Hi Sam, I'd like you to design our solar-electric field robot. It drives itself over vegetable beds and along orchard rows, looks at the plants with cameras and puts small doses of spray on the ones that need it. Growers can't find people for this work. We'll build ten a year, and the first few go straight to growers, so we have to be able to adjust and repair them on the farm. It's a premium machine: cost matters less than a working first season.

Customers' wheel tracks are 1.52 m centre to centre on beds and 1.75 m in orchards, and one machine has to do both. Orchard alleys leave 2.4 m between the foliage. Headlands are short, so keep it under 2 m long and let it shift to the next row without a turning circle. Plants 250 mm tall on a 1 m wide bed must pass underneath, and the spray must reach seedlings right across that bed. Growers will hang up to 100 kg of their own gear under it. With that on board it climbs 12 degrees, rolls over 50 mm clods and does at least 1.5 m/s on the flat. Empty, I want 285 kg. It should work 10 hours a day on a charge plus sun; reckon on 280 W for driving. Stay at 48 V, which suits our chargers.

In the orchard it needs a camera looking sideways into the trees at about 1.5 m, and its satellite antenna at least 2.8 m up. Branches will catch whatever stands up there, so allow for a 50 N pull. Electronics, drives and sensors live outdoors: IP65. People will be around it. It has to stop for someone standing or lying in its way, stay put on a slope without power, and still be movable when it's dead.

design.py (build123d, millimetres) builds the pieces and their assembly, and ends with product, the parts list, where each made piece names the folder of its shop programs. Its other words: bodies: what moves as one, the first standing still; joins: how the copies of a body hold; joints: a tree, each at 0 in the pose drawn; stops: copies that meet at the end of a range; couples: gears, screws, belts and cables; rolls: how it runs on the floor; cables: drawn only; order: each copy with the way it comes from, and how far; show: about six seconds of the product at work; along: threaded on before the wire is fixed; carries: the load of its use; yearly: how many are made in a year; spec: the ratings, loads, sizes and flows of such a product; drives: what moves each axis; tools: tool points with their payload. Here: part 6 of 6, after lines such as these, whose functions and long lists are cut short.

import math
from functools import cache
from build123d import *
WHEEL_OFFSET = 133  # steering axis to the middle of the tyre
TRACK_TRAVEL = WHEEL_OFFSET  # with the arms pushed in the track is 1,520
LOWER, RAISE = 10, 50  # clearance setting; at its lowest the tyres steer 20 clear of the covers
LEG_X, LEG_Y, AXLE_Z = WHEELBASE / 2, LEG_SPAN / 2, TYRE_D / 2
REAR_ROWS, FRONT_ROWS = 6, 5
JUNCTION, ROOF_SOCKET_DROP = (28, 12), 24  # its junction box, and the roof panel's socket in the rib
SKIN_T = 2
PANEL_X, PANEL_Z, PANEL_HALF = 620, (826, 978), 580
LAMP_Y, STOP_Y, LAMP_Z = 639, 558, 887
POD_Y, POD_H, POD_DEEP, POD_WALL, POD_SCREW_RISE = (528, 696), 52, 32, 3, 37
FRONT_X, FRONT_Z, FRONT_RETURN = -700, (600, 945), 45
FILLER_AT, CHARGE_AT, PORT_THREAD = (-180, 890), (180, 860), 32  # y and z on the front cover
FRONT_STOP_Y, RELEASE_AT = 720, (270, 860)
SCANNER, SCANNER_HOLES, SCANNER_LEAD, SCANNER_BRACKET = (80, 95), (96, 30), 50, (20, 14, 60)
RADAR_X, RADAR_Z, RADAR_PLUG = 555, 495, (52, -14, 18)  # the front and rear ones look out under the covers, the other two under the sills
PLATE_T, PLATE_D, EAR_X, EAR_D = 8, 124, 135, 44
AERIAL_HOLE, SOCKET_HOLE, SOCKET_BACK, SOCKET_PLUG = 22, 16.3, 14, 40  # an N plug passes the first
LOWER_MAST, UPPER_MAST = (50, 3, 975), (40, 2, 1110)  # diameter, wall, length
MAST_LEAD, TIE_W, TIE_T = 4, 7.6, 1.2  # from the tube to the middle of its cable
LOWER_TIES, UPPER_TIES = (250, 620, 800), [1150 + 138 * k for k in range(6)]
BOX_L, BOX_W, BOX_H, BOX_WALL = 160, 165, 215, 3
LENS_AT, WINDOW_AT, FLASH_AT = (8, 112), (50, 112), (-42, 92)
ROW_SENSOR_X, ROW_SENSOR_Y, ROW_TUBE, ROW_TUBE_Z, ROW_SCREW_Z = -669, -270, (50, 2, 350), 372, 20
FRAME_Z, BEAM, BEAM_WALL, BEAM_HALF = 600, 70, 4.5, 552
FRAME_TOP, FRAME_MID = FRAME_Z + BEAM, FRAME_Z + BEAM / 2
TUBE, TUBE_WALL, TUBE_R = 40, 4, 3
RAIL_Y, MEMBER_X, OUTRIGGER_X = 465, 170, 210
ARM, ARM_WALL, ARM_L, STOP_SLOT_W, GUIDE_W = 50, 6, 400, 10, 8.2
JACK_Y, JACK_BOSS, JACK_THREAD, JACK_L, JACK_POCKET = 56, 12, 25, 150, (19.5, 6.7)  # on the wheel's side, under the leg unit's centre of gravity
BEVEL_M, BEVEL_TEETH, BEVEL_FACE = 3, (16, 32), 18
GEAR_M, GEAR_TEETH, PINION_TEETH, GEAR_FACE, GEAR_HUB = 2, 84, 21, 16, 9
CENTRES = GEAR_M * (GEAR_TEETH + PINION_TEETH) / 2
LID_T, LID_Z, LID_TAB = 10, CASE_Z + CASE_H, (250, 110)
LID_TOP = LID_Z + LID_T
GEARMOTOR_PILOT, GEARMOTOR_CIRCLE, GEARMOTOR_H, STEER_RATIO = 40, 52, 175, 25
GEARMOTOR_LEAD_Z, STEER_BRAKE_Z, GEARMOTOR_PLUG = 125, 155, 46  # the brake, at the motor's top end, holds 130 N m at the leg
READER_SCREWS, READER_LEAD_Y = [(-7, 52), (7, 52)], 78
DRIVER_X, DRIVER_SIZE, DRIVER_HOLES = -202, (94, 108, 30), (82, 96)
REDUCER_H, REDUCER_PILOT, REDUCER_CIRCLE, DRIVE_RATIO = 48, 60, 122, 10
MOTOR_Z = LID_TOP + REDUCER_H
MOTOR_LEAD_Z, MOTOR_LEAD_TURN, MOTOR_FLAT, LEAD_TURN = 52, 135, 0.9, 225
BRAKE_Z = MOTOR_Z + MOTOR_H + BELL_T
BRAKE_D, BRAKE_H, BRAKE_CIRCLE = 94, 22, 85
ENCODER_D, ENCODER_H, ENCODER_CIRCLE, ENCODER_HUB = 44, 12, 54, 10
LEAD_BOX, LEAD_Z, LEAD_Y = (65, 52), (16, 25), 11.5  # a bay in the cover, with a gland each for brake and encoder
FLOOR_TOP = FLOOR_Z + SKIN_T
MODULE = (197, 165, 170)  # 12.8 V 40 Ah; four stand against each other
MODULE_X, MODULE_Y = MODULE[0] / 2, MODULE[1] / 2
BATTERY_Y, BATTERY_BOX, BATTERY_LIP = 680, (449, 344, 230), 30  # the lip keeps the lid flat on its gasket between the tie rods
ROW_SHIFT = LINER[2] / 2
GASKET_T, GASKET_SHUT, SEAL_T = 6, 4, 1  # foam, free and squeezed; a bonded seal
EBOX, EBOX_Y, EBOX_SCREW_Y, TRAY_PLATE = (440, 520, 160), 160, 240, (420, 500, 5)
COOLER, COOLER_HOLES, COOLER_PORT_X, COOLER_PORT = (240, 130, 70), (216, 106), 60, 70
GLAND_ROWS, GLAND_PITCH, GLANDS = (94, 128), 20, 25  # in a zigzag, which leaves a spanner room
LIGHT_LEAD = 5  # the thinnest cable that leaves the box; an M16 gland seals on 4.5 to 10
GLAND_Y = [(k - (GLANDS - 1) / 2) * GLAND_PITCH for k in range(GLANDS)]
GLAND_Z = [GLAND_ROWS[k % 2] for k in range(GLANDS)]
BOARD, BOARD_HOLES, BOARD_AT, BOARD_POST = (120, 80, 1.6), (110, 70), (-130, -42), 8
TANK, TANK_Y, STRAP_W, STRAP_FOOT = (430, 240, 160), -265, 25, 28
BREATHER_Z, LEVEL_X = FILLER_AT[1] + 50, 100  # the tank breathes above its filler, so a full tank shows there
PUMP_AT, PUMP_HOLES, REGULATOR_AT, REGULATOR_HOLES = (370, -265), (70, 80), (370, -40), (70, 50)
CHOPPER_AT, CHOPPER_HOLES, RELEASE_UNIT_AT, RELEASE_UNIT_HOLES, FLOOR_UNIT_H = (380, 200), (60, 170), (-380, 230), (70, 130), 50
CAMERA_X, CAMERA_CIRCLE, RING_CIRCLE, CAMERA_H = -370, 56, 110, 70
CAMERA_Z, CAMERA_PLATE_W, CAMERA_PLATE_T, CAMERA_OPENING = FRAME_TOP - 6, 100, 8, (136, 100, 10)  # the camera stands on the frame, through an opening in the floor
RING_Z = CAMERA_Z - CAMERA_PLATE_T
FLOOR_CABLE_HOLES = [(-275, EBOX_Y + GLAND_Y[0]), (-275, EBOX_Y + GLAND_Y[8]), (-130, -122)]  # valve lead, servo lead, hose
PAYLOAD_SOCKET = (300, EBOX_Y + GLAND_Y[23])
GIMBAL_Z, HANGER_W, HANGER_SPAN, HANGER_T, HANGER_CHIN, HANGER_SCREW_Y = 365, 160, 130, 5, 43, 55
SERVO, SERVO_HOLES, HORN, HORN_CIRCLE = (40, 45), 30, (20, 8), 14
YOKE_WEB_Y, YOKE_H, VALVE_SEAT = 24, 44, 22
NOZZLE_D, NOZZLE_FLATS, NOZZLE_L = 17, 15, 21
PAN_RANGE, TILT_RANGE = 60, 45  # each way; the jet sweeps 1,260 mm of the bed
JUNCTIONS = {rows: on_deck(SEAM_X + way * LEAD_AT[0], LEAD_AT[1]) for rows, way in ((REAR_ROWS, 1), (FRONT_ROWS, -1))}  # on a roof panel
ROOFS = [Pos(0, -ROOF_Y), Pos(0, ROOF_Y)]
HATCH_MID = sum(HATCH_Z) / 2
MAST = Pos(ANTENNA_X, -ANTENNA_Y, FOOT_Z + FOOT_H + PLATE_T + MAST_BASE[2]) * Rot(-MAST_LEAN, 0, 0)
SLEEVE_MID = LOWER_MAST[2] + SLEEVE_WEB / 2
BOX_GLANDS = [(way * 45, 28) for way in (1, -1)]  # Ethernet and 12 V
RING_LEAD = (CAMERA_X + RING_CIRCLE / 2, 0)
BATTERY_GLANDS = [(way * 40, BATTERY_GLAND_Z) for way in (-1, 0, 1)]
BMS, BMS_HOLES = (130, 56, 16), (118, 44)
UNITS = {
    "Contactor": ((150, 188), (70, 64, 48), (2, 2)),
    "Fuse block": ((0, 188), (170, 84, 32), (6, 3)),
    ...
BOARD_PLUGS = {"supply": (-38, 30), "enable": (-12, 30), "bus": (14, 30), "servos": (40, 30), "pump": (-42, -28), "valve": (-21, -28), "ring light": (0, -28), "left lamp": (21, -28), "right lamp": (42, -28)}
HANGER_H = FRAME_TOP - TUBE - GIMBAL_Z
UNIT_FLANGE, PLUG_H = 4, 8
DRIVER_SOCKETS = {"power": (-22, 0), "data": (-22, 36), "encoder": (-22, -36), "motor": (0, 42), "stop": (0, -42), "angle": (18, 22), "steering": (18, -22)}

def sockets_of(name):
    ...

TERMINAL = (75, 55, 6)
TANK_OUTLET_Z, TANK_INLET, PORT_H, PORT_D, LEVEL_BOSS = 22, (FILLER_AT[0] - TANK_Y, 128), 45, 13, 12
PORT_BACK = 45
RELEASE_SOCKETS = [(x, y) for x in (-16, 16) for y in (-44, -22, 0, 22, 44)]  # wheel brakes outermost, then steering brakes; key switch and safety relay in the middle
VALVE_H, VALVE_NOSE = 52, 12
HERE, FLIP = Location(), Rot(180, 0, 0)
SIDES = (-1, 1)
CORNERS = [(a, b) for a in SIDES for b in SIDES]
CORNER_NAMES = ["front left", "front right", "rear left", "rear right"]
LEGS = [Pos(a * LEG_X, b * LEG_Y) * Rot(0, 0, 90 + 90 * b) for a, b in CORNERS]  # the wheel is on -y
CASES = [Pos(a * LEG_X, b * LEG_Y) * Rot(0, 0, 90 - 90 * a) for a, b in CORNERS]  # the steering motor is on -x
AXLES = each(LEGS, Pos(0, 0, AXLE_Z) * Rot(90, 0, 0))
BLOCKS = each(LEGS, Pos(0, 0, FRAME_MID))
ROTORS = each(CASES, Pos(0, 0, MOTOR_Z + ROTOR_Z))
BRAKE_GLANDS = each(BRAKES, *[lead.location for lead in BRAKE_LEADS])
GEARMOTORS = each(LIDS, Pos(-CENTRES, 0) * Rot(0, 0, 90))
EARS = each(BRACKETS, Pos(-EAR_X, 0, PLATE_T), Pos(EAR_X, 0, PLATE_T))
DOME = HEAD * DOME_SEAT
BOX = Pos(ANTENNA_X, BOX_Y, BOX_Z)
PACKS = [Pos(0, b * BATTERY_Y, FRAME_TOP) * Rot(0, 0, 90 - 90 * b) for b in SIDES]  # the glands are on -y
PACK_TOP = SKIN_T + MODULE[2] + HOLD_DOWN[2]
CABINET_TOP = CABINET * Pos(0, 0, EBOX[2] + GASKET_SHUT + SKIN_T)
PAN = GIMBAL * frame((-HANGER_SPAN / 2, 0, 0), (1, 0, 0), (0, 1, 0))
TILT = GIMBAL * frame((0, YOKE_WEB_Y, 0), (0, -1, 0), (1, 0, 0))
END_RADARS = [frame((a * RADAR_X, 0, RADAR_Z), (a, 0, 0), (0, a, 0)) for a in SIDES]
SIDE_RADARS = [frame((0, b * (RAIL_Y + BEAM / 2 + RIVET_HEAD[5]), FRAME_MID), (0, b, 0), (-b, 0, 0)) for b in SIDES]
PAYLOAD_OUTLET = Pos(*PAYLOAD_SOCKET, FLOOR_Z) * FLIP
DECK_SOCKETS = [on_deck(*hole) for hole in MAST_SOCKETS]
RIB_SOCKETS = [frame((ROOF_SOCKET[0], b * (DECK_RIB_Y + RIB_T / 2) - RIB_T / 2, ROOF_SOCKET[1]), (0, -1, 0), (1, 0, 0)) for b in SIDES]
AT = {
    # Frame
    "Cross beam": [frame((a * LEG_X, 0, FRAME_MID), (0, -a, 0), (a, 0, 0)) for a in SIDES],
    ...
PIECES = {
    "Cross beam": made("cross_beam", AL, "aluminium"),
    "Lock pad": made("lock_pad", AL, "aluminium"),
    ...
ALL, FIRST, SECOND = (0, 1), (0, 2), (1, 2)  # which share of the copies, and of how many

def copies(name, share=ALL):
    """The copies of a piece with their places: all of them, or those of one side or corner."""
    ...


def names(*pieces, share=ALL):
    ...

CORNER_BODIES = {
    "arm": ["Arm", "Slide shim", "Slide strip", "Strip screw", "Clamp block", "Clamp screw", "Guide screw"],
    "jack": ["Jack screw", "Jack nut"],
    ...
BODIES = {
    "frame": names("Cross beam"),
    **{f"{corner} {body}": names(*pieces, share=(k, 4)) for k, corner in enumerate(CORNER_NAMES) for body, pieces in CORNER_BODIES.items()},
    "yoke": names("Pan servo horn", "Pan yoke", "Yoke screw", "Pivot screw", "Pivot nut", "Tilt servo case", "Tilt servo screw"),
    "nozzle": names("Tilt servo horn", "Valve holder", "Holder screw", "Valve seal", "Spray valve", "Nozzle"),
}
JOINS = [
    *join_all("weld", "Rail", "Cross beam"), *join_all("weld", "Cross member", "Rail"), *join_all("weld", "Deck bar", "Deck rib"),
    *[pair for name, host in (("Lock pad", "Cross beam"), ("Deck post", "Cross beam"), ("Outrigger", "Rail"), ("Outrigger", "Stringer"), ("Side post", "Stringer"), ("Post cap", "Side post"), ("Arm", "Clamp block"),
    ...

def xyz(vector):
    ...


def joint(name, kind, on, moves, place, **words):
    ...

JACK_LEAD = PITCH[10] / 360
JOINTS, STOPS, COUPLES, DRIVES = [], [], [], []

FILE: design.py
for k, corner in enumerate(CORNER_NAMES):
    n, body = k + 1, {name: f"{corner} {name}" for name in CORNER_BODIES}
    track, clearance, steering = (f"{corner} {name}" for name in ("track", "clearance", "steering"))
    JOINTS += [
        joint(track, "slide", "frame", body["arm"], AT["Arm"][k], range=[0, TRACK_TRAVEL], holds_by=[f"Track lock bolt-{2 * n}", f"Arm-{n}"]),
        joint(clearance, "slide", body["arm"], body["case"], BLOCKS[k], range=[-RAISE, LOWER], holds_by=[f"Clamp block-{n}", f"Bearing housing-{n}"]),
        joint(body["jack"], "hinge", body["case"], body["jack"], AT["Jack screw"][k], range=[round(end / JACK_LEAD) for end in (-RAISE, LOWER)], holds_by=[f"Jack screw-{n}", f"Clamp block-{n}"]),
        joint(steering, "hinge", body["case"], body["leg"], AT["Upper cone"][k]),
        joint(body["wheel"], "hinge", body["leg"], body["wheel"], AXLES[k]),
        joint(body["shaft"], "hinge", body["leg"], body["shaft"], AT["Shaft spacer"][k]),
        joint(body["rotor"], "hinge", body["case"], body["rotor"], ROTORS[k]),
        joint(body["pinion"], "hinge", body["case"], body["pinion"], GEARMOTORS[k]),
        joint(body["steering rotor"], "hinge", body["case"], body["steering rotor"], GEARMOTORS[k]),
    ]
    STOPS += [{"joint": track, "at": end, "between": [f"Arm-{n}", f"Track stop screw-{n}"]} for end in (0, TRACK_TRAVEL)]
    STOPS += [{"joint": clearance, "at": end, "between": [f"Bearing housing-{n}", f"Guide screw-{n}"]} for end in (-RAISE, LOWER)]
    COUPLES += [
        {"follows": clearance, "drive": body["jack"], "ratio": JACK_LEAD, "between": [f"Clamp block-{n}", f"Jack screw-{n}"]},
        {"follows": body["shaft"], "drive": body["wheel"], "ratio": BEVEL_TEETH[1] / BEVEL_TEETH[0], "between": [f"Bevel pinion-{n}", f"Crown wheel-{n}"]},
        # The reducer stands on the case, so its ratio holds for the shaft's turn and the leg's together; only the shaft's is listed
        {"follows": body["rotor"], "drive": body["shaft"], "ratio": DRIVE_RATIO, "between": [f"Reducer sun-{n}", f"Reducer carrier-{n}"], "unit": True},
        {"follows": body["pinion"], "drive": steering, "ratio": -GEAR_TEETH / PINION_TEETH, "between": [f"Steering pinion-{n}", f"Steering gear-{n}"]},
        {"follows": body["steering rotor"], "drive": body["pinion"], "ratio": STEER_RATIO, "between": [f"Gearmotor rotor-{n}", f"Gearmotor output-{n}"], "unit": True},
    ]
    DRIVES += [
        {"joint": steering, "by": [f"Gearmotor case-{n}", f"Gearmotor rotor-{n}"], "rated": 50, "peak": 100, "speed": 90, "brake": True},
        {"joint": body["wheel"], "by": [f"Stator-{n}", f"Magnet ring-{n}"], "rated": 80, "peak": 160, "speed": 340, "brake": True, "with": steering},
    ]
JOINTS += [joint("pan", "hinge", "frame", "yoke", PAN, range=[-PAN_RANGE, PAN_RANGE]), joint("tilt", "hinge", "yoke", "nozzle", TILT, range=[-TILT_RANGE, TILT_RANGE])]
DRIVES += [{"joint": axis.lower(), "by": [f"{axis} servo case-1", f"{axis} servo horn-1"], "rated": 1.2, "peak": 3, "speed": 600} for axis in ("Pan", "Tilt")]


# ---- Order of assembly

def put(*pieces, way=(0, 0, 1), travel=60, share=ALL):
    """Steps that bring pieces in, each copy along way in its own axes."""
    steps = {}
    for name in pieces:
        for copy, place in copies(name, share):
            steps.setdefault(tuple(xyz((place * Pos(way)).position - place.position)), []).append(copy)
    return [{"put": batch, "from": list(direction), "travel": travel} for direction, batch in steps.items()]


def thread(name, *moves, share=ALL):
    """Steps that bring each copy in by several moves, given from its place outward in its own axes."""
    return [{"put": [copy], "path": [xyz((place * Pos(move)).position - place.position) for move in moves]} for copy, place in copies(name, share)]


def one_by_one(*pieces, **words):
    return [step for name in pieces for step in put(name, **words)]


def as_unit(*pieces, **words):
    """One step for the parts of a bought unit."""
    return [{**put(pieces[0], **words)[0], "put": names(*pieces, share=words.get("share", ALL))}]


def group(name, steps, place=HERE, way=(0, 0, 1), travel=300):
    """A sub-assembly, built aside and brought in along way in the axes of place."""
    return [{"group": name, "steps": steps}, {"put": [f"@{name}"], "from": xyz((place * Pos(way)).position - place.position), "travel": travel}]


UNDER, SIDEWAYS = (0, 0, -1), (1, 0, 0)


def corner_steps(k):
    corner = CORNER_NAMES[k]

    def fit(*pieces, **words):
        return one_by_one(*pieces, share=(k, 4), **words)

    def together(*pieces, **words):
        return as_unit(*pieces, share=(k, 4), **words)

    def bearing(name, **words):
        return together(f"{name} bearing inner", f"{name} bearing outer", **words)

    axle = [*fit("Axle"), *bearing("Hub", travel=100), *fit("Crown key"), *fit("Crown wheel", travel=80), *fit("Crown shim", way=UNDER), *bearing("Cap", way=UNDER)]
    knuckle = [*fit("Knuckle"), *fit("Axle seal", way=UNDER), *group(f"{corner} axle", axle, AXLES[k], UNDER, 200), *fit("Knuckle cap", "Cap screw"), *fit("Seal sleeve", travel=90), *fit("Hub key"),
               *group(f"{corner} hub", fit("Hub", "Wheel stud"), AXLES[k], travel=80), *fit("Hub washer", "Hub nut", "Oil plug", "Foot dowel")]
    pinion = [*fit("Bevel pinion"), *fit("Pinion shim", travel=140), *bearing("Lower shaft", travel=140), *fit("Shaft spacer", travel=130), *bearing("Upper shaft", travel=70), *fit("Pinion nut", "Bevel key", "Shaft coupling")]
    shaft = [*pinion, *group(f"{corner} drive shaft", fit("Drive shaft", "Shaft key", "Carrier key"), travel=50), *fit("Coupling set screw", travel=12)]
    leg = [*fit("Leg foot", "Leg"), *group(f"{corner} shaft", shaft, way=UNDER, travel=490),
           *group(f"{corner} knuckle", knuckle, way=UNDER, travel=80), *fit("Foot screw", travel=110), *fit("Leg seal", travel=200), *fit("Lower cone", way=UNDER, travel=200)]
    lid = [*fit("Case lid"), *together("Gearmotor case", "Gearmotor rotor", "Gearmotor output"), *fit("Gearmotor screw"), *fit("Pinion key"), *fit("Steering pinion", way=UNDER), *fit("Pinion set screw", travel=12),
           *fit("Angle reader", way=UNDER), *fit("Reader screw", "Reader gland")]
    rotor = [*fit("Rotor shaft"), *fit("Magnet ring", travel=100), *bearing("Lower rotor", way=UNDER), *bearing("Upper rotor"), *fit("Sun key", "Brake key")]
    cover = [*fit("Brake cover"), *fit("Brake gland", travel=10), *thread("Brake gland nut", (0, 0, 22), (45, 0, 0), share=(k, 4))]
    steps = [*fit("Clamp block", "Arm", "Slide shim", "Slide strip", "Strip screw"), *fit("Bearing housing", travel=120), *fit("Guide screw", "Clamp screw"), *fit("Jack screw", travel=JACK_L + 10),
             *[{"put": [copy], "from": list(UNDER), "travel": 20} for copy in names("Jack nut", share=(k, 4))], *fit("Upper cup", "Lower cup", "Gear case", "Housing screw", "Lid dowel", "Grease nipple"),
             *group(f"{corner} leg", leg, way=UNDER, travel=230), *fit("Upper cone", travel=100), *thread("Gear key", (0, 0, 6), (60, 0, 0), share=(k, 4)), *fit("Steering gear", "Angle ring", "Leg nut", travel=80),
             *group(f"{corner} lid", lid, travel=80), *fit("Lid screw"), *together("Reducer ring", "Reducer sun", "Reducer carrier"), *fit("Reducer screw", "Motor housing", "Motor screw"), *together("Stator", "Windings"),
             *fit("Motor gland", travel=15), *fit("Bell dowel"), *group(f"{corner} rotor", rotor, travel=100), *fit("Rotor spring", "Spring shim", "End bell", "Bell screw"),
             *together("Brake body", "Brake disc"), *fit("Brake screw"), *together("Encoder body", "Encoder disc"), *fit("Encoder screw", "Disc washer", "Disc screw"),
             *group(f"{corner} brake cover", cover, travel=60), *fit("Brake cover washer", "Brake cover screw", "Motor driver", "Driver screw")]
    return group(corner, steps, LEGS[k], (0, -1, 0), ARM_L)


FRAME_STEPS = [*put("Cross beam", way=(0, 1, 0), share=FIRST), *put("Rail", way=(0, 1, 0), travel=100), *put("Cross beam", way=SIDEWAYS, share=SECOND), *one_by_one("Cross member", "Outrigger", "Stringer", way=(0, 1, 0), travel=100),
               *one_by_one("Lock pad", "Tow lug", "Lifting lug", "Row bracket", way=SIDEWAYS), *one_by_one("Camera plate", "Side post", "Post cap", "Deck post"),
               *[step for k in range(2) for step in group(f"radar bracket {k + 1}", one_by_one("Radar bracket", "Radar clinch nut", share=(k, 2)), way=UNDER, travel=60)],
               *[step for k in range(2) for step in group(f"scanner bracket {k + 1}", one_by_one("Scanner bracket", "Scanner clinch nut", share=(k, 2)), way=(-1, 0, 0), travel=60)],
               *one_by_one("Rail rivet nut", "Beam rivet nut", "Radar rivet nut", "Member rivet nut", "Payload rivet nut", "Side rivet nut", "Rib rivet nut", "Deck rivet nut", travel=25)]
FLOOR_STEPS = one_by_one("Floor", "Floor clinch nut", "Floor grommet", "Pump", "Regulator", "Pump screw", "Chopper", "Release unit", "Floor unit screw", "Payload socket", "Payload socket nut")
CABINET_STEPS = [*put("Electronics box"), *[step for k, b in enumerate(SIDES) for step in group(f"box end {k + 1}", one_by_one("Electronics box end", "Box clinch nut", share=(k, 2)), way=(0, b, 0), travel=30)],
                 *put("Mounting plate", travel=180), *one_by_one(*UNITS, "Unit screw", "Board post", "Valve board", "Board screw", travel=180), *one_by_one("Box gland", "Box gland nut", "Box vent", "Box vent nut", travel=12)]
BOX_STEPS = [[*one_by_one("Battery box", "Battery box end", share=side), *put("Module stop", way=SIDEWAYS, travel=160, share=side), *one_by_one("Battery gland", "Battery gland nut", "Battery vent", "Battery vent nut", travel=12, share=side),
              *put("Battery liner", way=UNDER, travel=20, share=side)] for side in (FIRST, SECOND)]
PACK_STEPS = [*put("Rod sleeve"), *[step for k, steps in enumerate(BOX_STEPS) for step in group(f"battery box {k + 1}", steps, travel=60)],
              *one_by_one("Tie rod", "Lower rod seal", "Battery box nut", travel=300), *one_by_one("Rod washer", "Lower rod nut", travel=20), *[{"put": [copy], "from": [0, 0, 1], "travel": 230} for copy in names("Battery module")],
              *one_by_one("Hold down", "Battery monitor", "Monitor screw", "Hold down nut", "Lid seat nut", travel=70),
              *[step for k in range(2) for step in group(f"battery lid {k + 1}", [*put("Battery lid", share=(k, 2)), *put("Battery gasket", way=UNDER, share=(k, 2))], travel=60)], *one_by_one("Upper rod seal", "Battery lid nut")]
NOZZLE_STEPS = [*put("Pan yoke"), *as_unit("Tilt servo case", "Tilt servo horn", way=UNDER), *put("Tilt servo screw", travel=15), *put("Valve holder", way=(0, -1, 0)), *put("Holder screw", travel=15),
                *one_by_one("Valve seal", "Spray valve", "Nozzle")]
APPLICATOR_STEPS = [*put("Front cheek"), *as_unit("Pan servo case", "Pan servo horn", way=UNDER), *put("Pan servo screw", travel=15),
                    *group("nozzle", NOZZLE_STEPS, way=UNDER, travel=100), *put("Yoke screw", travel=22), *put("Rear cheek", way=SIDEWAYS), *one_by_one("Pivot bush", "Pivot screw", "Pivot nut", travel=22)]
REAR_STEPS = [*put("Rear baffle"), *put("Baffle clinch nut"), *put("Rear rib", way=(-1, 0, 0)), *put("Lamp panel", way=SIDEWAYS), *put("Panel clinch nut", travel=15), *put("Cover spacer", way=UNDER),
              *put("Rear cover", way=(1, 0, 0.7)), *put("Cover screw"), *put("Left wing", "Right wing", way=SIDEWAYS), *one_by_one("Wing clinch nut", "Wing grommet", travel=8),
              *[step for k in range(2) for step in group(f"lamp pod {k + 1}", one_by_one("Lamp pod", "Lamp", "Lamp screw", "Lamp nut", "Stop button", "Stop button nut", share=(k, 2)), way=SIDEWAYS, travel=60)], *put("Pod screw"),
              *put("Hatch", way=SIDEWAYS), *one_by_one("Hatch screw", "Isolator", "Isolator nut")]
FRONT_STEPS = [*put("Front cover"), *put("Front clinch nut", travel=8), *put("Front stay", way=SIDEWAYS), *one_by_one("Stay clinch nut", "Front screw"),
               *one_by_one("Filler", "Charge socket", "Port nut", "Front stop button", "Release switch", "Front button nut", travel=70)]
ROW_STEPS = [*group("row sensor", [*put("Row sensor tube"), *put("Row sensor", way=UNDER), *one_by_one("Row sensor screw", "Row tube sleeve")], way=(-1, 0, 0), travel=60), *put("Row tube bolt", travel=75),
             *one_by_one("Row tube washer", "Row tube nut", travel=15)]
DECK_STEPS = [*put("Deck rib", share=FIRST), *put("Deck bar", way=(0, 1, 0)), *put("Deck rib", way=(0, 1, 0), travel=520, share=SECOND), *put("Deck"), *put("Deck fascia", "Tail rib", way=UNDER),
              *one_by_one("Deck clinch nut", "Deck grommet", "Antenna socket", "Mast socket", "Mast supply socket", "Roof socket", "Socket nut", "Supply socket nut", travel=20)]
ROOF_STEPS = [step for side in (FIRST, SECOND) for step in group(f"roof {side[0] + 1}", [*put("Roof panel", share=side), *as_unit("Rear laminate", "Rear cells", share=side), *as_unit("Front laminate", "Front cells", share=side)])]
SENSOR_STEPS = [*put("Sensor box"), *one_by_one("Box insert", "Sensor gland", "Sensor gland nut", travel=12),
                *group("sensor face", [*put("Sensor face"), *one_by_one("Tree camera", "Range finder", "Flash", way=UNDER), *put("Sensor screw")], way=(0, -1, 0), travel=110), *put("Face screw")]
MAST_STEPS = [*one_by_one("Mast base", "Lower mast", travel=80), *put("Mast sleeve", way=SIDEWAYS, share=FIRST), *put("Upper mast", way=(-1, 0, 0)), *put("Mast sleeve", way=SIDEWAYS, share=SECOND),
              *one_by_one("Mast head", "Top arm", "Arm plug", "Head insert", "Satellite antenna", "Mast crush sleeve", travel=80),
              *[step for name in ("Stay plate", "Box plate") for step in put(name, way=UNDER, share=FIRST) + put(name, share=SECOND)], *group("sensor box", SENSOR_STEPS, way=(0, -1, 0), travel=80),
              *put("Mast stay", way=UNDER, share=FIRST), *put("Mast stay", share=SECOND), *one_by_one("Box plate bolt", "Sleeve bolt", "Lug bolt", "Stay bolt", "Head bolt", "Top arm bolt", travel=100), *one_by_one("Mast nut", "Stay nut", travel=20),
              {"put": names("Lower mast tie", "Upper mast tie"), "in_place": "tied"}]
ORDER = [
    *FRAME_STEPS,
    *[step for k in range(len(CORNERS)) for step in corner_steps(k)], *one_by_one("Track stop screw", "Track jam nut", "Track lock bolt"),
    *[step for k in range(len(CORNERS)) for step in as_unit("Rim", "Tyre", travel=150, share=(k, 4))], *put("Wheel nut"),
    *group("floor", FLOOR_STEPS), *one_by_one("Floor screw", "Crop camera", "Camera screw"), *put("Ring light", way=UNDER), *one_by_one("Ring light screw", "Radar", "Radar screw"),
    *group("electronics", CABINET_STEPS), *one_by_one("Box seal", "Box screw", travel=180),
    *group("electronics lid", [*put("Electronics lid"), *put("Lid gasket", way=UNDER), *one_by_one("Cooler", "Cooler screw")]), *put("Box lid screw", travel=15),
    *one_by_one("Tank", "Level sensor", "Tank strap", "Strap screw", travel=200), *PACK_STEPS,
    *group("applicator", APPLICATOR_STEPS, way=UNDER, travel=100), *[{"put": [f"Hanger screw-{k + 1}"], "path": [[0, 0, -40], [0, b * 100, 0], [0, 0, -300]]} for k, b in enumerate(SIDES)],
    *group("rear end", REAR_STEPS, way=SIDEWAYS), *ROW_STEPS, *group("front end", FRONT_STEPS, way=(-1, 0, 0)), *put("Rib screw", travel=30), *one_by_one("Scanner", "Scanner screw"),
    *group("deck", DECK_STEPS, travel=150), *put("Deck screw", travel=30), *ROOF_STEPS, *put("Roof screw", travel=15),
    *[{"put": [f"{side} side panel-1"], "path": [[0, 0, -35], [0, b * 300, 0]]} for side, b in zip(("Left", "Right"), SIDES)], *one_by_one("Side frame screw", "Side screw", travel=25),
    *put("Antenna foot"), *[step for k in range(2) for step in group(f"antenna bracket {k + 1}", [*put("Antenna plate", share=(k, 2)), *put("Antenna saucer", way=UNDER, share=(k, 2))])],
    *one_by_one("Data aerial", "Correction aerial", "Stop aerial", "Aerial nut", travel=20), *put("Bracket screw", travel=100), *group("mast", MAST_STEPS), *put("Mast screw", travel=100),
]


# ---- Cables and hoses
# Each is tied to the ribs, posts and mast along its way; only the mast's ties are drawn

def run(d, *corners, finish="black rubber"):
    """A cable along straight runs with round bends; a corner is a point on the frame, or a body and a point."""
    corners = [(c[0], Vector(c[1])) if not isinstance(c, Vector) and isinstance(c[0], str) else ("frame", Vector(c)) for c in corners]
    legs = [b - a for (_, a), (_, b) in zip(corners, corners[1:])]
    wanted = [0, *[5 * d * math.tan(math.radians(a.get_angle(b)) / 2) for a, b in zip(legs, legs[1:])], 0]
    room = [min(1, 0.97 * leg.length / (a + b + 1e-6)) for leg, a, b in zip(legs, wanted, wanted[1:])]
    through = [(*corners[0], legs[0])]
    for k, (body, corner) in enumerate(corners[1:-1]):
        reach = wanted[k + 1] * min(room[k:k + 2])
        through += [(body, corner + leg.normalized() * way * reach, leg) for leg, way in ((legs[k], -1), (legs[k + 1], 1))[reach < 0.5:]]
    return {"d": d, "finish": finish, "through": [[body, [round(v, 1) for v in point], xyz(leg.normalized())] for body, point, leg in [*through, (*corners[-1], legs[-1])]]}


def seen_from(place, *points, body=None):
    found = [(place * Pos(point)).position for point in points]
    return [(body, point) for point in found] if body else found


DUCT_Z = FLOOR_TOP + sum(GLAND_ROWS) / 2
CLEAR_Y = 500  # from here cables slant toward the middle, clear of the steering motors at every track

FREE_SOCKETS = {name: seen_from(AT[name][0], *[(x, y, size[2] + PLUG_H) for x, y in sockets_of(name)]) for name, (_, size, _) in UNITS.items()}
FREE_SOCKETS |= {name: seen_from(AT["Valve board"][0], (x, y, BOARD[2] + 7)) for name, (x, y) in BOARD_PLUGS.items()}


def plug(name, toward, d, z=DUCT_Z):
    """Up from the nearest free socket that leaves the cable room to bend."""
    def distance(socket):
        return math.hypot(socket.X - toward.X, socket.Y - toward.Y)
    socket = min(FREE_SOCKETS[name], key=lambda socket: (distance(socket) < 8 * d, distance(socket)))
    FREE_SOCKETS[name].remove(socket)
    return [socket, Vector(socket.X, socket.Y, z)]


def link(d, start, end):
    first = plug(start, FREE_SOCKETS[end][0], d)
    return run(d, *first, *plug(end, first[0], d)[::-1])


def lane(end, gland):
    """The x at which a gland's cable crosses the body."""
    return end * (EBOX[0] / 2 + 62 + 8.5 * gland)


def in_line(x, gland):
    """A point on a gland's axis."""
    return Vector(x, EBOX_Y + GLAND_Y[gland], FLOOR_TOP + GLAND_Z[gland])


def outward(d, name, end, gland, z=None):
    """From a unit through a gland of the front (-1) or rear (1) wall, and up to the height z."""
    inside, outside = in_line(end * (EBOX[0] / 2 - 50), gland), in_line(lane(end, gland), gland)
    return [*plug(name, inside, d, inside.Z), inside, *([outside, (outside.X, outside.Y, z)] if z else [])]


def feed(d, name, end, gland, y, z, *onward):
    """A cable that crosses the body at the height z as far as y."""
    return run(d, *outward(d, name, end, gland, z), (lane(end, gland), y, z), *onward)


def corner_cables(k, power_gland, data_gland, stop_gland):
    (end, side), body = CORNERS[k], f"{CORNER_NAMES[k]} case"

    def on_case(*points):
        return seen_from(CASES[k], *points, body=body)

    def into(socket, z, by=None):
        x, y = DRIVER_SOCKETS[socket]
        return on_case(*([(DRIVER_X + x, by, z)] if by else []), (DRIVER_X + x, y, z), (DRIVER_X + x, y, LID_TOP + DRIVER_SIZE[2] + PLUG_H))

    def lead(gland, *along):
        return seen_from(gland, *[(0, 0, z) for z in along], body=body)

    motor_z, steering_z, (brake_z, encoder_z) = MOTOR_Z + MOTOR_LEAD_Z, LID_TOP + GEARMOTOR_LEAD_Z, (BRAKE_Z + z for z in LEAD_Z)
    brake_end, encoder_end = (math.sqrt(d * d / 4 - LEAD_Y ** 2) - LEAD_BOX[0] for d in (BRAKE_D, ENCODER_D))
    socket, second, hold_z = RELEASE_PLUGS[end, 2 * side], RELEASE_PLUGS[end, side], LID_TOP + STEER_BRAKE_Z
    return [
        feed(9, "Fuse block", end, power_gland, side * 470, 865, *into("power", 905)),
        feed(6, "Navigation computer", end, data_gland, side * 470, 880, *into("data", 935)),
        feed(5, "Safety relay", end, stop_gland, side * 470, 895, *into("stop", 945)),
        run(4, socket, (socket.X, socket.Y, brake_z), (socket.X, side * 460, brake_z), (end * 300, side * 490, brake_z), *on_case((-190, -140, brake_z)), *lead(BRAKE_GLANDS[2 * k], 110, brake_end)),
        run(4, second, (second.X, second.Y, hold_z), (second.X, side * 485, hold_z), (end * 245, side * 485, hold_z), *on_case((-283, 0, hold_z), (-CENTRES - GEARMOTOR_PLUG, 0, hold_z))),
        run(9, *lead(AT["Motor gland"][k], -11, 80), *into("motor", motor_z, 103)),
        run(4, *lead(BRAKE_GLANDS[2 * k + 1], encoder_end, 75), *into("encoder", encoder_z, -91)),
        run(7, *on_case((-CENTRES, -GEARMOTOR_PLUG, steering_z), (-CENTRES, -82, steering_z)), *into("steering", steering_z, -82)),
        run(4, *on_case((0, READER_LEAD_Y, LID_Z), (0, READER_LEAD_Y, 855), (-50, 120, 855)), *into("angle", 855, 120)),
    ]


def pack_cables(k, plus_gland, minus_gland, data_gland):
    pack, side = PACKS[k], SIDES[k]
    near, far = (MODULE_X + way * TERMINAL[0] for way in SIDES)
    row = {b: b * (MODULE_Y + TERMINAL[1]) + ROW_SHIFT for b in SIDES}
    top, high, low = SKIN_T + MODULE[2] + TERMINAL[2], BATTERY_BOX[2] - 12, PACK_TOP + 10
    links = [[(-near, row[b], top), (-near, row[b], high), (near, row[b], high), (near, row[b], top)] for b in SIDES]
    links += [[(-far, row[-1], top), (-far, row[-1], high), (-140, 0, high), (-far, row[1], high), (-far, row[1], top)]]
    links += [[(far, row[b], top), (far, row[b], high), (110, b * 16, low), (BMS[0] / 2 - 12, b * 16, low)] for b in SIDES]
    lines, leads = [], ((7, "Fuse block", -1, plus_gland, "red rubber"), (7, "Fuse block", -1, minus_gland, "black rubber"), (6, "Navigation computer", 1, data_gland, "black rubber"))
    for (along, z), (d, name, end, gland, finish) in zip(BATTERY_GLANDS, leads):
        x, y = side * along, side * (440 - 10 * (gland == minus_gland))
        lines += [feed(d, name, end, gland, y, FRAME_TOP + z, (along, y, FRAME_TOP + z), *seen_from(pack, (x, -120, z), (0.7 * x, -65, low), (0.7 * x, -BMS[1] / 2, low))) | {"finish": finish}]
    return [*[run(7, *seen_from(pack, *points), finish="red rubber") for points in links], *lines]


def aerial_cable(name, ear, gland, z):
    tip = (EARS[ear] * Pos(0, 0, -PLATE_T - 10)).position
    return feed(5, name, SIDES[ear % 2], gland, math.copysign(CLEAR_Y, tip.Y), z, (tip.X, tip.Y, z), tip)


def socket_ends(socket):
    """The back of a bulkhead socket, and the end of its plug."""
    return seen_from(socket, (0, 0, -SOCKET_BACK), (0, 0, SOCKET_PLUG))


def mast_cables(d, name, end, gland, k, *onward):
    """One lead up to a socket in the deck, and one from its plug up the mast."""
    back, tip = socket_ends(DECK_SOCKETS[k])
    return [feed(d, name, end, gland, -CLEAR_Y, 950, (back.X, back.Y, 950), back), run(d, tip, tip + Vector(0, 0, 55), *onward)]


def roof_cables(k, gland):
    """A roof panel's two laminates in series, with slack to raise the panel and pull its plug; and the lead from that socket to the charger."""
    back, tip = socket_ends(RIB_SOCKETS[k])
    y, low = back.Y + 40, 930
    ends = {way: seen_from(ROOFS[k] * JUNCTIONS[rows], *[(x, 0, -JUNCTION[1]) for x in (6 * way, -6 * way)]) for rows, way in ((REAR_ROWS, 1), (FRONT_ROWS, -1))}
    cores = [run(4, tip + Vector(2 * way, 0), tip + Vector(2 * way, -25), (tip.X + 12 * way, tip.Y - 25, low), (outer.X, outer.Y, low), outer) for way, (outer, _) in ends.items()]
    rear, front = (inner for _, inner in ends.values())
    return [feed(7, "Solar charger", 1, gland, y, 945, (back.X, y, 945), (back.X, y, back.Z), back), *cores, run(4, rear, rear - Vector(0, 0, 40), front - Vector(0, 0, 40), front)]


def down_to(d, name, gland, x, *onward):
    """A cable that leaves its gland straight as far as x, and goes on from there."""
    return run(d, *outward(d, name, 1 if x > 0 else -1, gland), in_line(x, gland), *onward)


def side_radar_lead(end, side, x):
    """From a side radar's plug along the rail as far as x, under outrigger and lifting lug."""
    [start] = seen_from(SIDE_RADARS[side > 0], (-end * side * RADAR_PLUG[0], *RADAR_PLUG[1:]))
    return [start, (end * 110, start.Y, start.Z), (end * 170, start.Y, FRAME_Z - 3), (end * x, start.Y, FRAME_Z - 3)]


def radar_cable(end, side):
    """From a side radar to the front or rear one, tied under the cross beam."""
    [stop] = seen_from(END_RADARS[end > 0], (end * side * RADAR_PLUG[0], *RADAR_PLUG[1:]))
    return run(5, *side_radar_lead(end, side, 460), (end * LEG_X, side * 450, FRAME_Z - 3), (end * LEG_X, side * 130, FRAME_Z - 3), (stop.X, side * 95, stop.Z), stop)


RADAR_FEED = side_radar_lead(1, 1, 310)[::-1]
PORT_Z, OUTLET_Z, INLET_Z, WINDOW_Z = FLOOR_TOP + PORT_H, FLOOR_TOP + TANK_OUTLET_Z, FLOOR_TOP + TANK_INLET[1], GIMBAL_Z + HANGER_H / 2
VALVE_HOLE, SERVO_HOLE, HOSE_HOLE = FLOOR_CABLE_HOLES
# Between the cheeks the hose and the leads of valve and tilt servo lie in free loops, which pay out for pan and tilt; the hose is last held in the floor and the leads at the window
HOSE_LOOP_Y, HOSE_LOOP_Z = 50, (600, 535)
LEAD_LOOP_X, LEAD_LOOP_Y, LEAD_LOOP_Z = -MEMBER_X - 40, 20, 560
VALVE_TOP, PAN_TOP = GIMBAL_Z - VALVE_SEAT + SEAL_T + VALVE_H, GIMBAL_Z + SERVO[0] / 2
VALVE_LEAD_X, TILT_LEAD_Y = -MEMBER_X - 7.5, 55
PAN_X, ROW_LEAD = -MEMBER_X - HANGER_SPAN / 2 - SERVO[1] + 8, (ROW_SENSOR_X + 13, ROW_SENSOR_Y)
PUMP_PORT_Y, BUTTON_BACK = PUMP_AT[1] + 75, PANEL_X + SKIN_T + POD_DEEP - 47
UNIT_TOP = FLOOR_TOP + FLOOR_UNIT_H + PLUG_H
RELEASE_PLUGS = dict(zip([(a, b) for a in SIDES for b in (-2, -1, 0, 1, 2)], [Vector(RELEASE_UNIT_AT[0] + x, RELEASE_UNIT_AT[1] + y, UNIT_TOP) for x, y in RELEASE_SOCKETS]))
KEY_PLUG, RELAY_PLUG, CHOPPER_PLUG = RELEASE_PLUGS[-1, 0], RELEASE_PLUGS[1, 0], Vector(CHOPPER_AT[0], CHOPPER_AT[1] + CHOPPER_HOLES[1] / 2 - 22, UNIT_TOP)
LOW_TIED, HIGH_TIED = (-tube[0] / 2 - MAST_LEAD for tube in (LOWER_MAST, UPPER_MAST))  # the antenna's lead swings round the plates between the ties
ANTENNA_LEAD = [*seen_from(MAST, (0, 45, 110), (-34, 22, 160), (LOW_TIED, 0, 220), (LOW_TIED, 0, 290), (-23, 24, 370), (-23, 24, 555), (LOW_TIED, 0, 600), (LOW_TIED, 0, 830), (-27, 26, SLEEVE_MID - 80), (-27, 26, SLEEVE_MID + 80),
                           (HIGH_TIED, 0, UPPER_TIES[0] - 25), (HIGH_TIED, 0, UPPER_TIES[-1] + 50)), *seen_from(DOME, (-25, 0, -70), (-25, 0, 0))]
(ETHERNET_X, GLAND_H), (SUPPLY_X, _) = BOX_GLANDS
COOLER_LEAD = (CABINET_TOP * Pos(-COOLER_PORT_X, 0, 20)).position

# Supply rails
# - 48 V, 100 A: two packs of four 12.8 V 40 Ah modules, each behind its manager and 50 A fuse, on a plus and a minus core of 10 mm2.
#   The fuse block leads it through the main fuse and the isolator (25 mm2), feeds both converters (15 A each), and through the contactor the four drivers and the chopper (30 A each, 2 x 4 mm2).
#   The chopper takes what the motors give back when the packs are full or cut off.
#   The packs are charged from the socket in the front cover (charge contactor, 50 A fuse) and by the solar charger (15 A fuse). Each roof panel is one string with its own plug: 210 W, 45 V open.
# - 24 V, 15 A from a converter, through the branch fuses: 4 A for the safety relay with scanner, radars, eight brakes and both contactors' coils; 1 A for the cooler; 4 A and a relay for the payload socket;
#   6 A for the valve board, which switches pump, valve, ring light and lamps and feeds the two aiming servos.
# - 12 V, 15 A from a converter, through the branch fuses: vision computer 6 A, navigation computer 3 A, radio and satellite receiver 1 A each, and 2 A for the lead up the mast to flash and range finder.
#   The vision computer feeds the cameras and the row sensor over their Ethernet cables, and the navigation computer the tank's level probe. Each camera triggers its own strobe.
# Every cable that isn't named as a core holds its own return.
# Each corner's driver takes a power cable, a CAN cable, and a cable from the safety relay for safe torque off. It has one cable each to the wheel motor with its Hall sensors (30 A, through a gland),
# the motor's encoder, the steering motor and the leg's angle reader. Wheel brake and steering brake each have a cable from the release unit. No cable crosses a steering axis.
# The four stop buttons, the scanner, the chain of four radars and the radio stop go to the safety relay. The radars watch the ground ahead, behind and to each side, and so see a person who lies or crouches there.
# The relay drops the valve board's outputs and the payload socket at once, and after 0.5 s of braking by the motors it drops safe torque off, the contactor and the brakes' 24 V, which reaches them through the release unit.
# The key switch bars the drives in both its turned positions, and feeds brakes from that unit's own cell: at "align" all eight, to set the legs straight by hand; at "tow" only the wheels', so that the legs stay held.
# The charging socket's plug switch bars the drives while a plug is in. Its poles are dead until the pilot contacts close the charge contactor, which opens again before the poles part.
# The leads that pass the box's glands are threaded bare and end on screw-terminal plugs; corners, mast, roof panels and aerials unplug outside the box.
CABLES = [
    *[cable for k, glands in enumerate([(7, 6, 18), (12, 4, 19), (9, 1, 18), (12, 4, 19)]) for cable in corner_cables(k, *glands)],
    *pack_cables(0, 9, 10, 2), *pack_cables(1, 13, 14, 3),
    *[feed(9, "Fuse block", 1, gland, y, HATCH_MID, (PANEL_X + SKIN_T - 40, y, HATCH_MID)) for gland, y in ((10, 5), (11, -5))],
    *[feed(7, "Charge contactor", -1, gland, CHARGE_AT[0] + y, CHARGE_AT[1], (FRONT_X + PORT_BACK, CHARGE_AT[0] + y, CHARGE_AT[1])) for gland, y in ((16, -7), (17, 7))],
    feed(5, "Safety relay", -1, 24, CHARGE_AT[0], CHARGE_AT[1] + 9, (FRONT_X + PORT_BACK, CHARGE_AT[0], CHARGE_AT[1] + 9)),
    *roof_cables(0, 16), *roof_cables(1, 17),
    *[feed(5, "Safety relay", 1, gland, b * 470, LAMP_Z, (575, b * 470, LAMP_Z), (575, b * STOP_Y, LAMP_Z), (BUTTON_BACK, b * STOP_Y, LAMP_Z)) for b, gland in zip(SIDES, (13, 14))],
    *[feed(5, "Safety relay", -1, gland, b * 470, LAMP_Z, (-620, b * 470, LAMP_Z), (-620, b * FRONT_STOP_Y, LAMP_Z), (FRONT_X + 47, b * FRONT_STOP_Y, LAMP_Z)) for b, gland in zip(SIDES, (20, 21))],
    feed(6, "Safety relay", -1, 22, 0, 840, (-620, 0, 840), (-620, 0, FRAME_MID + SCANNER_LEAD), (FRONT_X + 20, 0, FRAME_MID + SCANNER_LEAD)),
    down_to(5, "Safety relay", 24, RADAR_FEED[0][0], (*RADAR_FEED[0][:2], FLOOR_TOP + GLAND_Z[24]), *RADAR_FEED), *[radar_cable(*corner) for corner in CORNERS[:3]],
    down_to(5, "Safety relay", 23, RELAY_PLUG.X, (RELAY_PLUG.X, RELAY_PLUG.Y, FLOOR_TOP + GLAND_Z[23]), RELAY_PLUG),
    run(4, KEY_PLUG, (KEY_PLUG.X, KEY_PLUG.Y, RELEASE_AT[1]), (-560, *RELEASE_AT), (FRONT_X + 40, *RELEASE_AT)),
    down_to(9, "Fuse block", 22, CHOPPER_PLUG.X, (CHOPPER_PLUG.X, CHOPPER_PLUG.Y, FLOOR_TOP + GLAND_Z[22]), CHOPPER_PLUG),
    down_to(5, "Branch fuses", 23, PAYLOAD_SOCKET[0], socket_ends(PAYLOAD_OUTLET)[0]),
    run(4, *plug("Branch fuses", COOLER_LEAD, 4), (COOLER_LEAD.X, COOLER_LEAD.Y, DUCT_Z), COOLER_LEAD),
    *[feed(LIGHT_LEAD, name, 1, gland, b * 485, 905, (600, b * 485, 905), (600, b * LAMP_Y, LAMP_Z), (BUTTON_BACK + 47, b * LAMP_Y, LAMP_Z)) for b, name, gland in zip(SIDES, ("left lamp", "right lamp"), (6, 7))],
    feed(5, "pump", 1, 5, -200, 850, (PUMP_AT[0], PUMP_AT[1] - 35, 850), (PUMP_AT[0], PUMP_AT[1] - 35, PORT_Z + 27)),
    feed(LIGHT_LEAD, "Navigation computer", 1, 20, TANK_Y, 915, (LEVEL_X, TANK_Y, 915), *seen_from(AT["Level sensor"][0], (0, 0, 24))),
    aerial_cable("Radio", 0, 11, 935), aerial_cable("Satellite receiver", 1, 8, 935), aerial_cable("Safety relay", 2, 15, 935), aerial_cable("Radio", 3, 15, 935),
    *mast_cables(5, "Satellite receiver", -1, 5, 0, *ANTENNA_LEAD),
    *mast_cables(6, "Vision computer", 1, 0, 1, *seen_from(MAST, (42, 0, 170)), *seen_from(BOX, (ETHERNET_X, BOX_W + 110, GLAND_H), (ETHERNET_X, 122, GLAND_H), (LENS_AT[0], 122, LENS_AT[1]), (LENS_AT[0], 93, LENS_AT[1]))),
    *mast_cables(5, "Branch fuses", 1, 21, 2, *seen_from(MAST, (42, -10, 150), (10, -42, 215)), *seen_from(BOX, (SUPPLY_X, BOX_W + 90, GLAND_H), (SUPPLY_X, 90, GLAND_H), (FLASH_AT[0], 90, 70), (FLASH_AT[0], 48, 70))),
    run(3, *seen_from(BOX, (FLASH_AT[0], 48, 130), (FLASH_AT[0], 106, 130), (WINDOW_AT[0], 106, 140), (WINDOW_AT[0], 63, 140))),
    *[run(3, *seen_from(BOX, (x, back, z), (x, 80, z), (LENS_AT[0] + way * 23, 80, z))) for (x, z), back, way in ((FLASH_AT, 48, -1), (WINDOW_AT, 63, 1))],
    down_to(6, "Vision computer", 3, CAMERA_X, (CAMERA_X, EBOX_Y + GLAND_Y[3], CAMERA_Z + CAMERA_H)),
    down_to(LIGHT_LEAD, "ring light", 2, RING_LEAD[0], (*RING_LEAD, 715), (*RING_LEAD, RING_Z)),
    run(3, (CAMERA_X + 27.5, RING_LEAD[1] + 4.5, FLOOR_TOP + 30), (RING_LEAD[0], RING_LEAD[1] + 4.5, FLOOR_TOP + 30), (RING_LEAD[0], RING_LEAD[1] + 4.5, RING_Z)),
    feed(5, "Vision computer", -1, 1, ROW_LEAD[1], 845, (*ROW_LEAD, 845), (*ROW_LEAD, ROW_TUBE_Z + 40)),
    down_to(LIGHT_LEAD, "valve", 0, VALVE_HOLE[0], (*VALVE_HOLE, WINDOW_Z), *[(LEAD_LOOP_X, -LEAD_LOOP_Y, z) for z in (WINDOW_Z, LEAD_LOOP_Z)], (VALVE_LEAD_X, 0, LEAD_LOOP_Z),
            ("nozzle", (VALVE_LEAD_X, 0, VALVE_TOP + 10)), ("nozzle", (VALVE_LEAD_X, 0, VALVE_TOP - 12))),
    down_to(LIGHT_LEAD, "servos", 8, SERVO_HOLE[0], (*SERVO_HOLE, 470), (PAN_X, 10, 420), (PAN_X, 10, PAN_TOP)),
    run(4, (PAN_X + 12, 0, PAN_TOP), (PAN_X + 12, 0, WINDOW_Z), *[(LEAD_LOOP_X, LEAD_LOOP_Y, z) for z in (WINDOW_Z, LEAD_LOOP_Z)], (-MEMBER_X, TILT_LEAD_Y, LEAD_LOOP_Z),
        ("yoke", (-MEMBER_X, TILT_LEAD_Y, PAN_TOP + 10)), ("yoke", (-MEMBER_X, TILT_LEAD_Y, PAN_TOP))),
    *[link(9, "Fuse block", "Contactor") for _ in ("in", "out")], link(6, "Fuse block", "Solar charger"), link(6, "Fuse block", "Converter 24"), link(6, "Fuse block", "Converter 12"),
    *[link(7, "Charge contactor", "Fuse block") for _ in ("plus", "minus")], *[link(6, name, "Branch fuses") for name in ("Converter 24", "Converter 12")],
    link(5, "supply", "Branch fuses"), link(5, "Branch fuses", "Safety relay"), *[link(4, "Safety relay", name) for name in ("Contactor", "Charge contactor", "Branch fuses")],
    link(4, "enable", "Safety relay"), link(4, "bus", "Navigation computer"),
    *[link(5, "Branch fuses", name) for name in ("Vision computer", "Navigation computer", "Radio", "Satellite receiver")],
    *[link(5, name, "Navigation computer") for name in ("Radio", "Satellite receiver", "Safety relay")], link(5, "Vision computer", "Radio"),
    *[run(d, *points, finish="blue plastic") for d, points in (  # hoses: filler, tank, pump, regulator, valve
        (22, [(FRONT_X + PORT_BACK, *FILLER_AT), (-600, *FILLER_AT), (-440, FILLER_AT[0], INLET_Z), (-TANK[0] / 2 - 30, FILLER_AT[0], INLET_Z)]),
        (8, [(TANK[0] / 2 + 42, TANK_Y, OUTLET_Z), (290, TANK_Y, OUTLET_Z), (290, PUMP_PORT_Y, PORT_Z), (PUMP_AT[0] - 48, PUMP_PORT_Y, PORT_Z)]),
        (8, [(PUMP_AT[0] + 48, PUMP_PORT_Y, PORT_Z), (465, PUMP_PORT_Y, PORT_Z), (465, REGULATOR_AT[1], PORT_Z), (REGULATOR_AT[0] + 42, REGULATOR_AT[1], PORT_Z)]),
        (6, [(REGULATOR_AT[0] - 42, REGULATOR_AT[1], PORT_Z), (290, REGULATOR_AT[1], PORT_Z), (290, HOSE_HOLE[1], PORT_Z), (*HOSE_HOLE, PORT_Z), (*HOSE_HOLE, HOSE_LOOP_Z[0]),
             *[(HOSE_HOLE[0], HOSE_LOOP_Y, z) for z in HOSE_LOOP_Z], (-MEMBER_X, 0, HOSE_LOOP_Z[1]), ("nozzle", (-MEMBER_X, 0, VALVE_TOP + 5)), ("nozzle", (-MEMBER_X, 0, VALVE_TOP))]))],
]

NOZZLE_TIP = GIMBAL_Z - VALVE_SEAT - SKIN_T - SEAL_T - NOZZLE_L


def steered(angle):
    """The legs turned for sideways travel; each wheel rolls round its leg."""
    turns = dict(zip(CORNER_NAMES, (-angle, angle, angle, -angle)))
    return {f"{corner} {name}": round(turn * share, 1) for corner, turn in turns.items() for name, share in (("steering", 1), ("wheel", -WHEEL_OFFSET / AXLE_Z))}


product = {
    "name": "Solar-electric field robot, orchard version",
    "yearly": 10,
    "pieces": PIECES,
    "bodies": BODIES,
    "joins": JOINS,
    "joints": JOINTS,
    "stops": STOPS,
    "couples": COUPLES,
    "drives": DRIVES,
    "tools": [{"on": "Cross member-1", "at": [0, 0, FRAME_TOP - TUBE], "payload_kg": 100},  # hangs on the eight M8 under the cross members
              {"on": "Nozzle-1", "at": [-MEMBER_X, 0, NOZZLE_TIP], "payload_kg": 0.01}],
    "rolls": {"along": [-1, 0, 0], "wheels": [[f"{corner} wheel", f"Tyre-{k + 1}"] for k, corner in enumerate(CORNER_NAMES)]},
    "cables": CABLES,
    "order": ORDER,
    "carries": [{"on": names("Cross member"), "newtons": 1000}],
    "show": [
        {"move": steered(90), "seconds": 1.2},
        {"move": steered(0), "seconds": 1.2},
        {"move": {"roll": 900}, "seconds": 1.5},
        {"move": {"pan": 55, "tilt": 30}, "seconds": 0.5},
        {"move": {"pan": -55, "tilt": -30}, "seconds": 0.6},
        {"move": {"pan": 0, "tilt": 0, "roll": 1500}, "seconds": 1},
    ],
    "spec": {
        "grams": 285000,
        "volts": 48,
        "watts": 280,
        "run_hours": 10,
        "ip": 65,  # of the boxes, drives and sensors; the covers only shade them
        # The water runs from the tank through strainer, pump and regulator; the flow is listed from the valve's inlet only
        "flows": [{"of": "water", "bar": 4, "in": [-MEMBER_X, 0, VALVE_TOP - 2], "out": [-MEMBER_X, 0, NOZZLE_TIP + 1], "bore": 0.5}],
    },
}
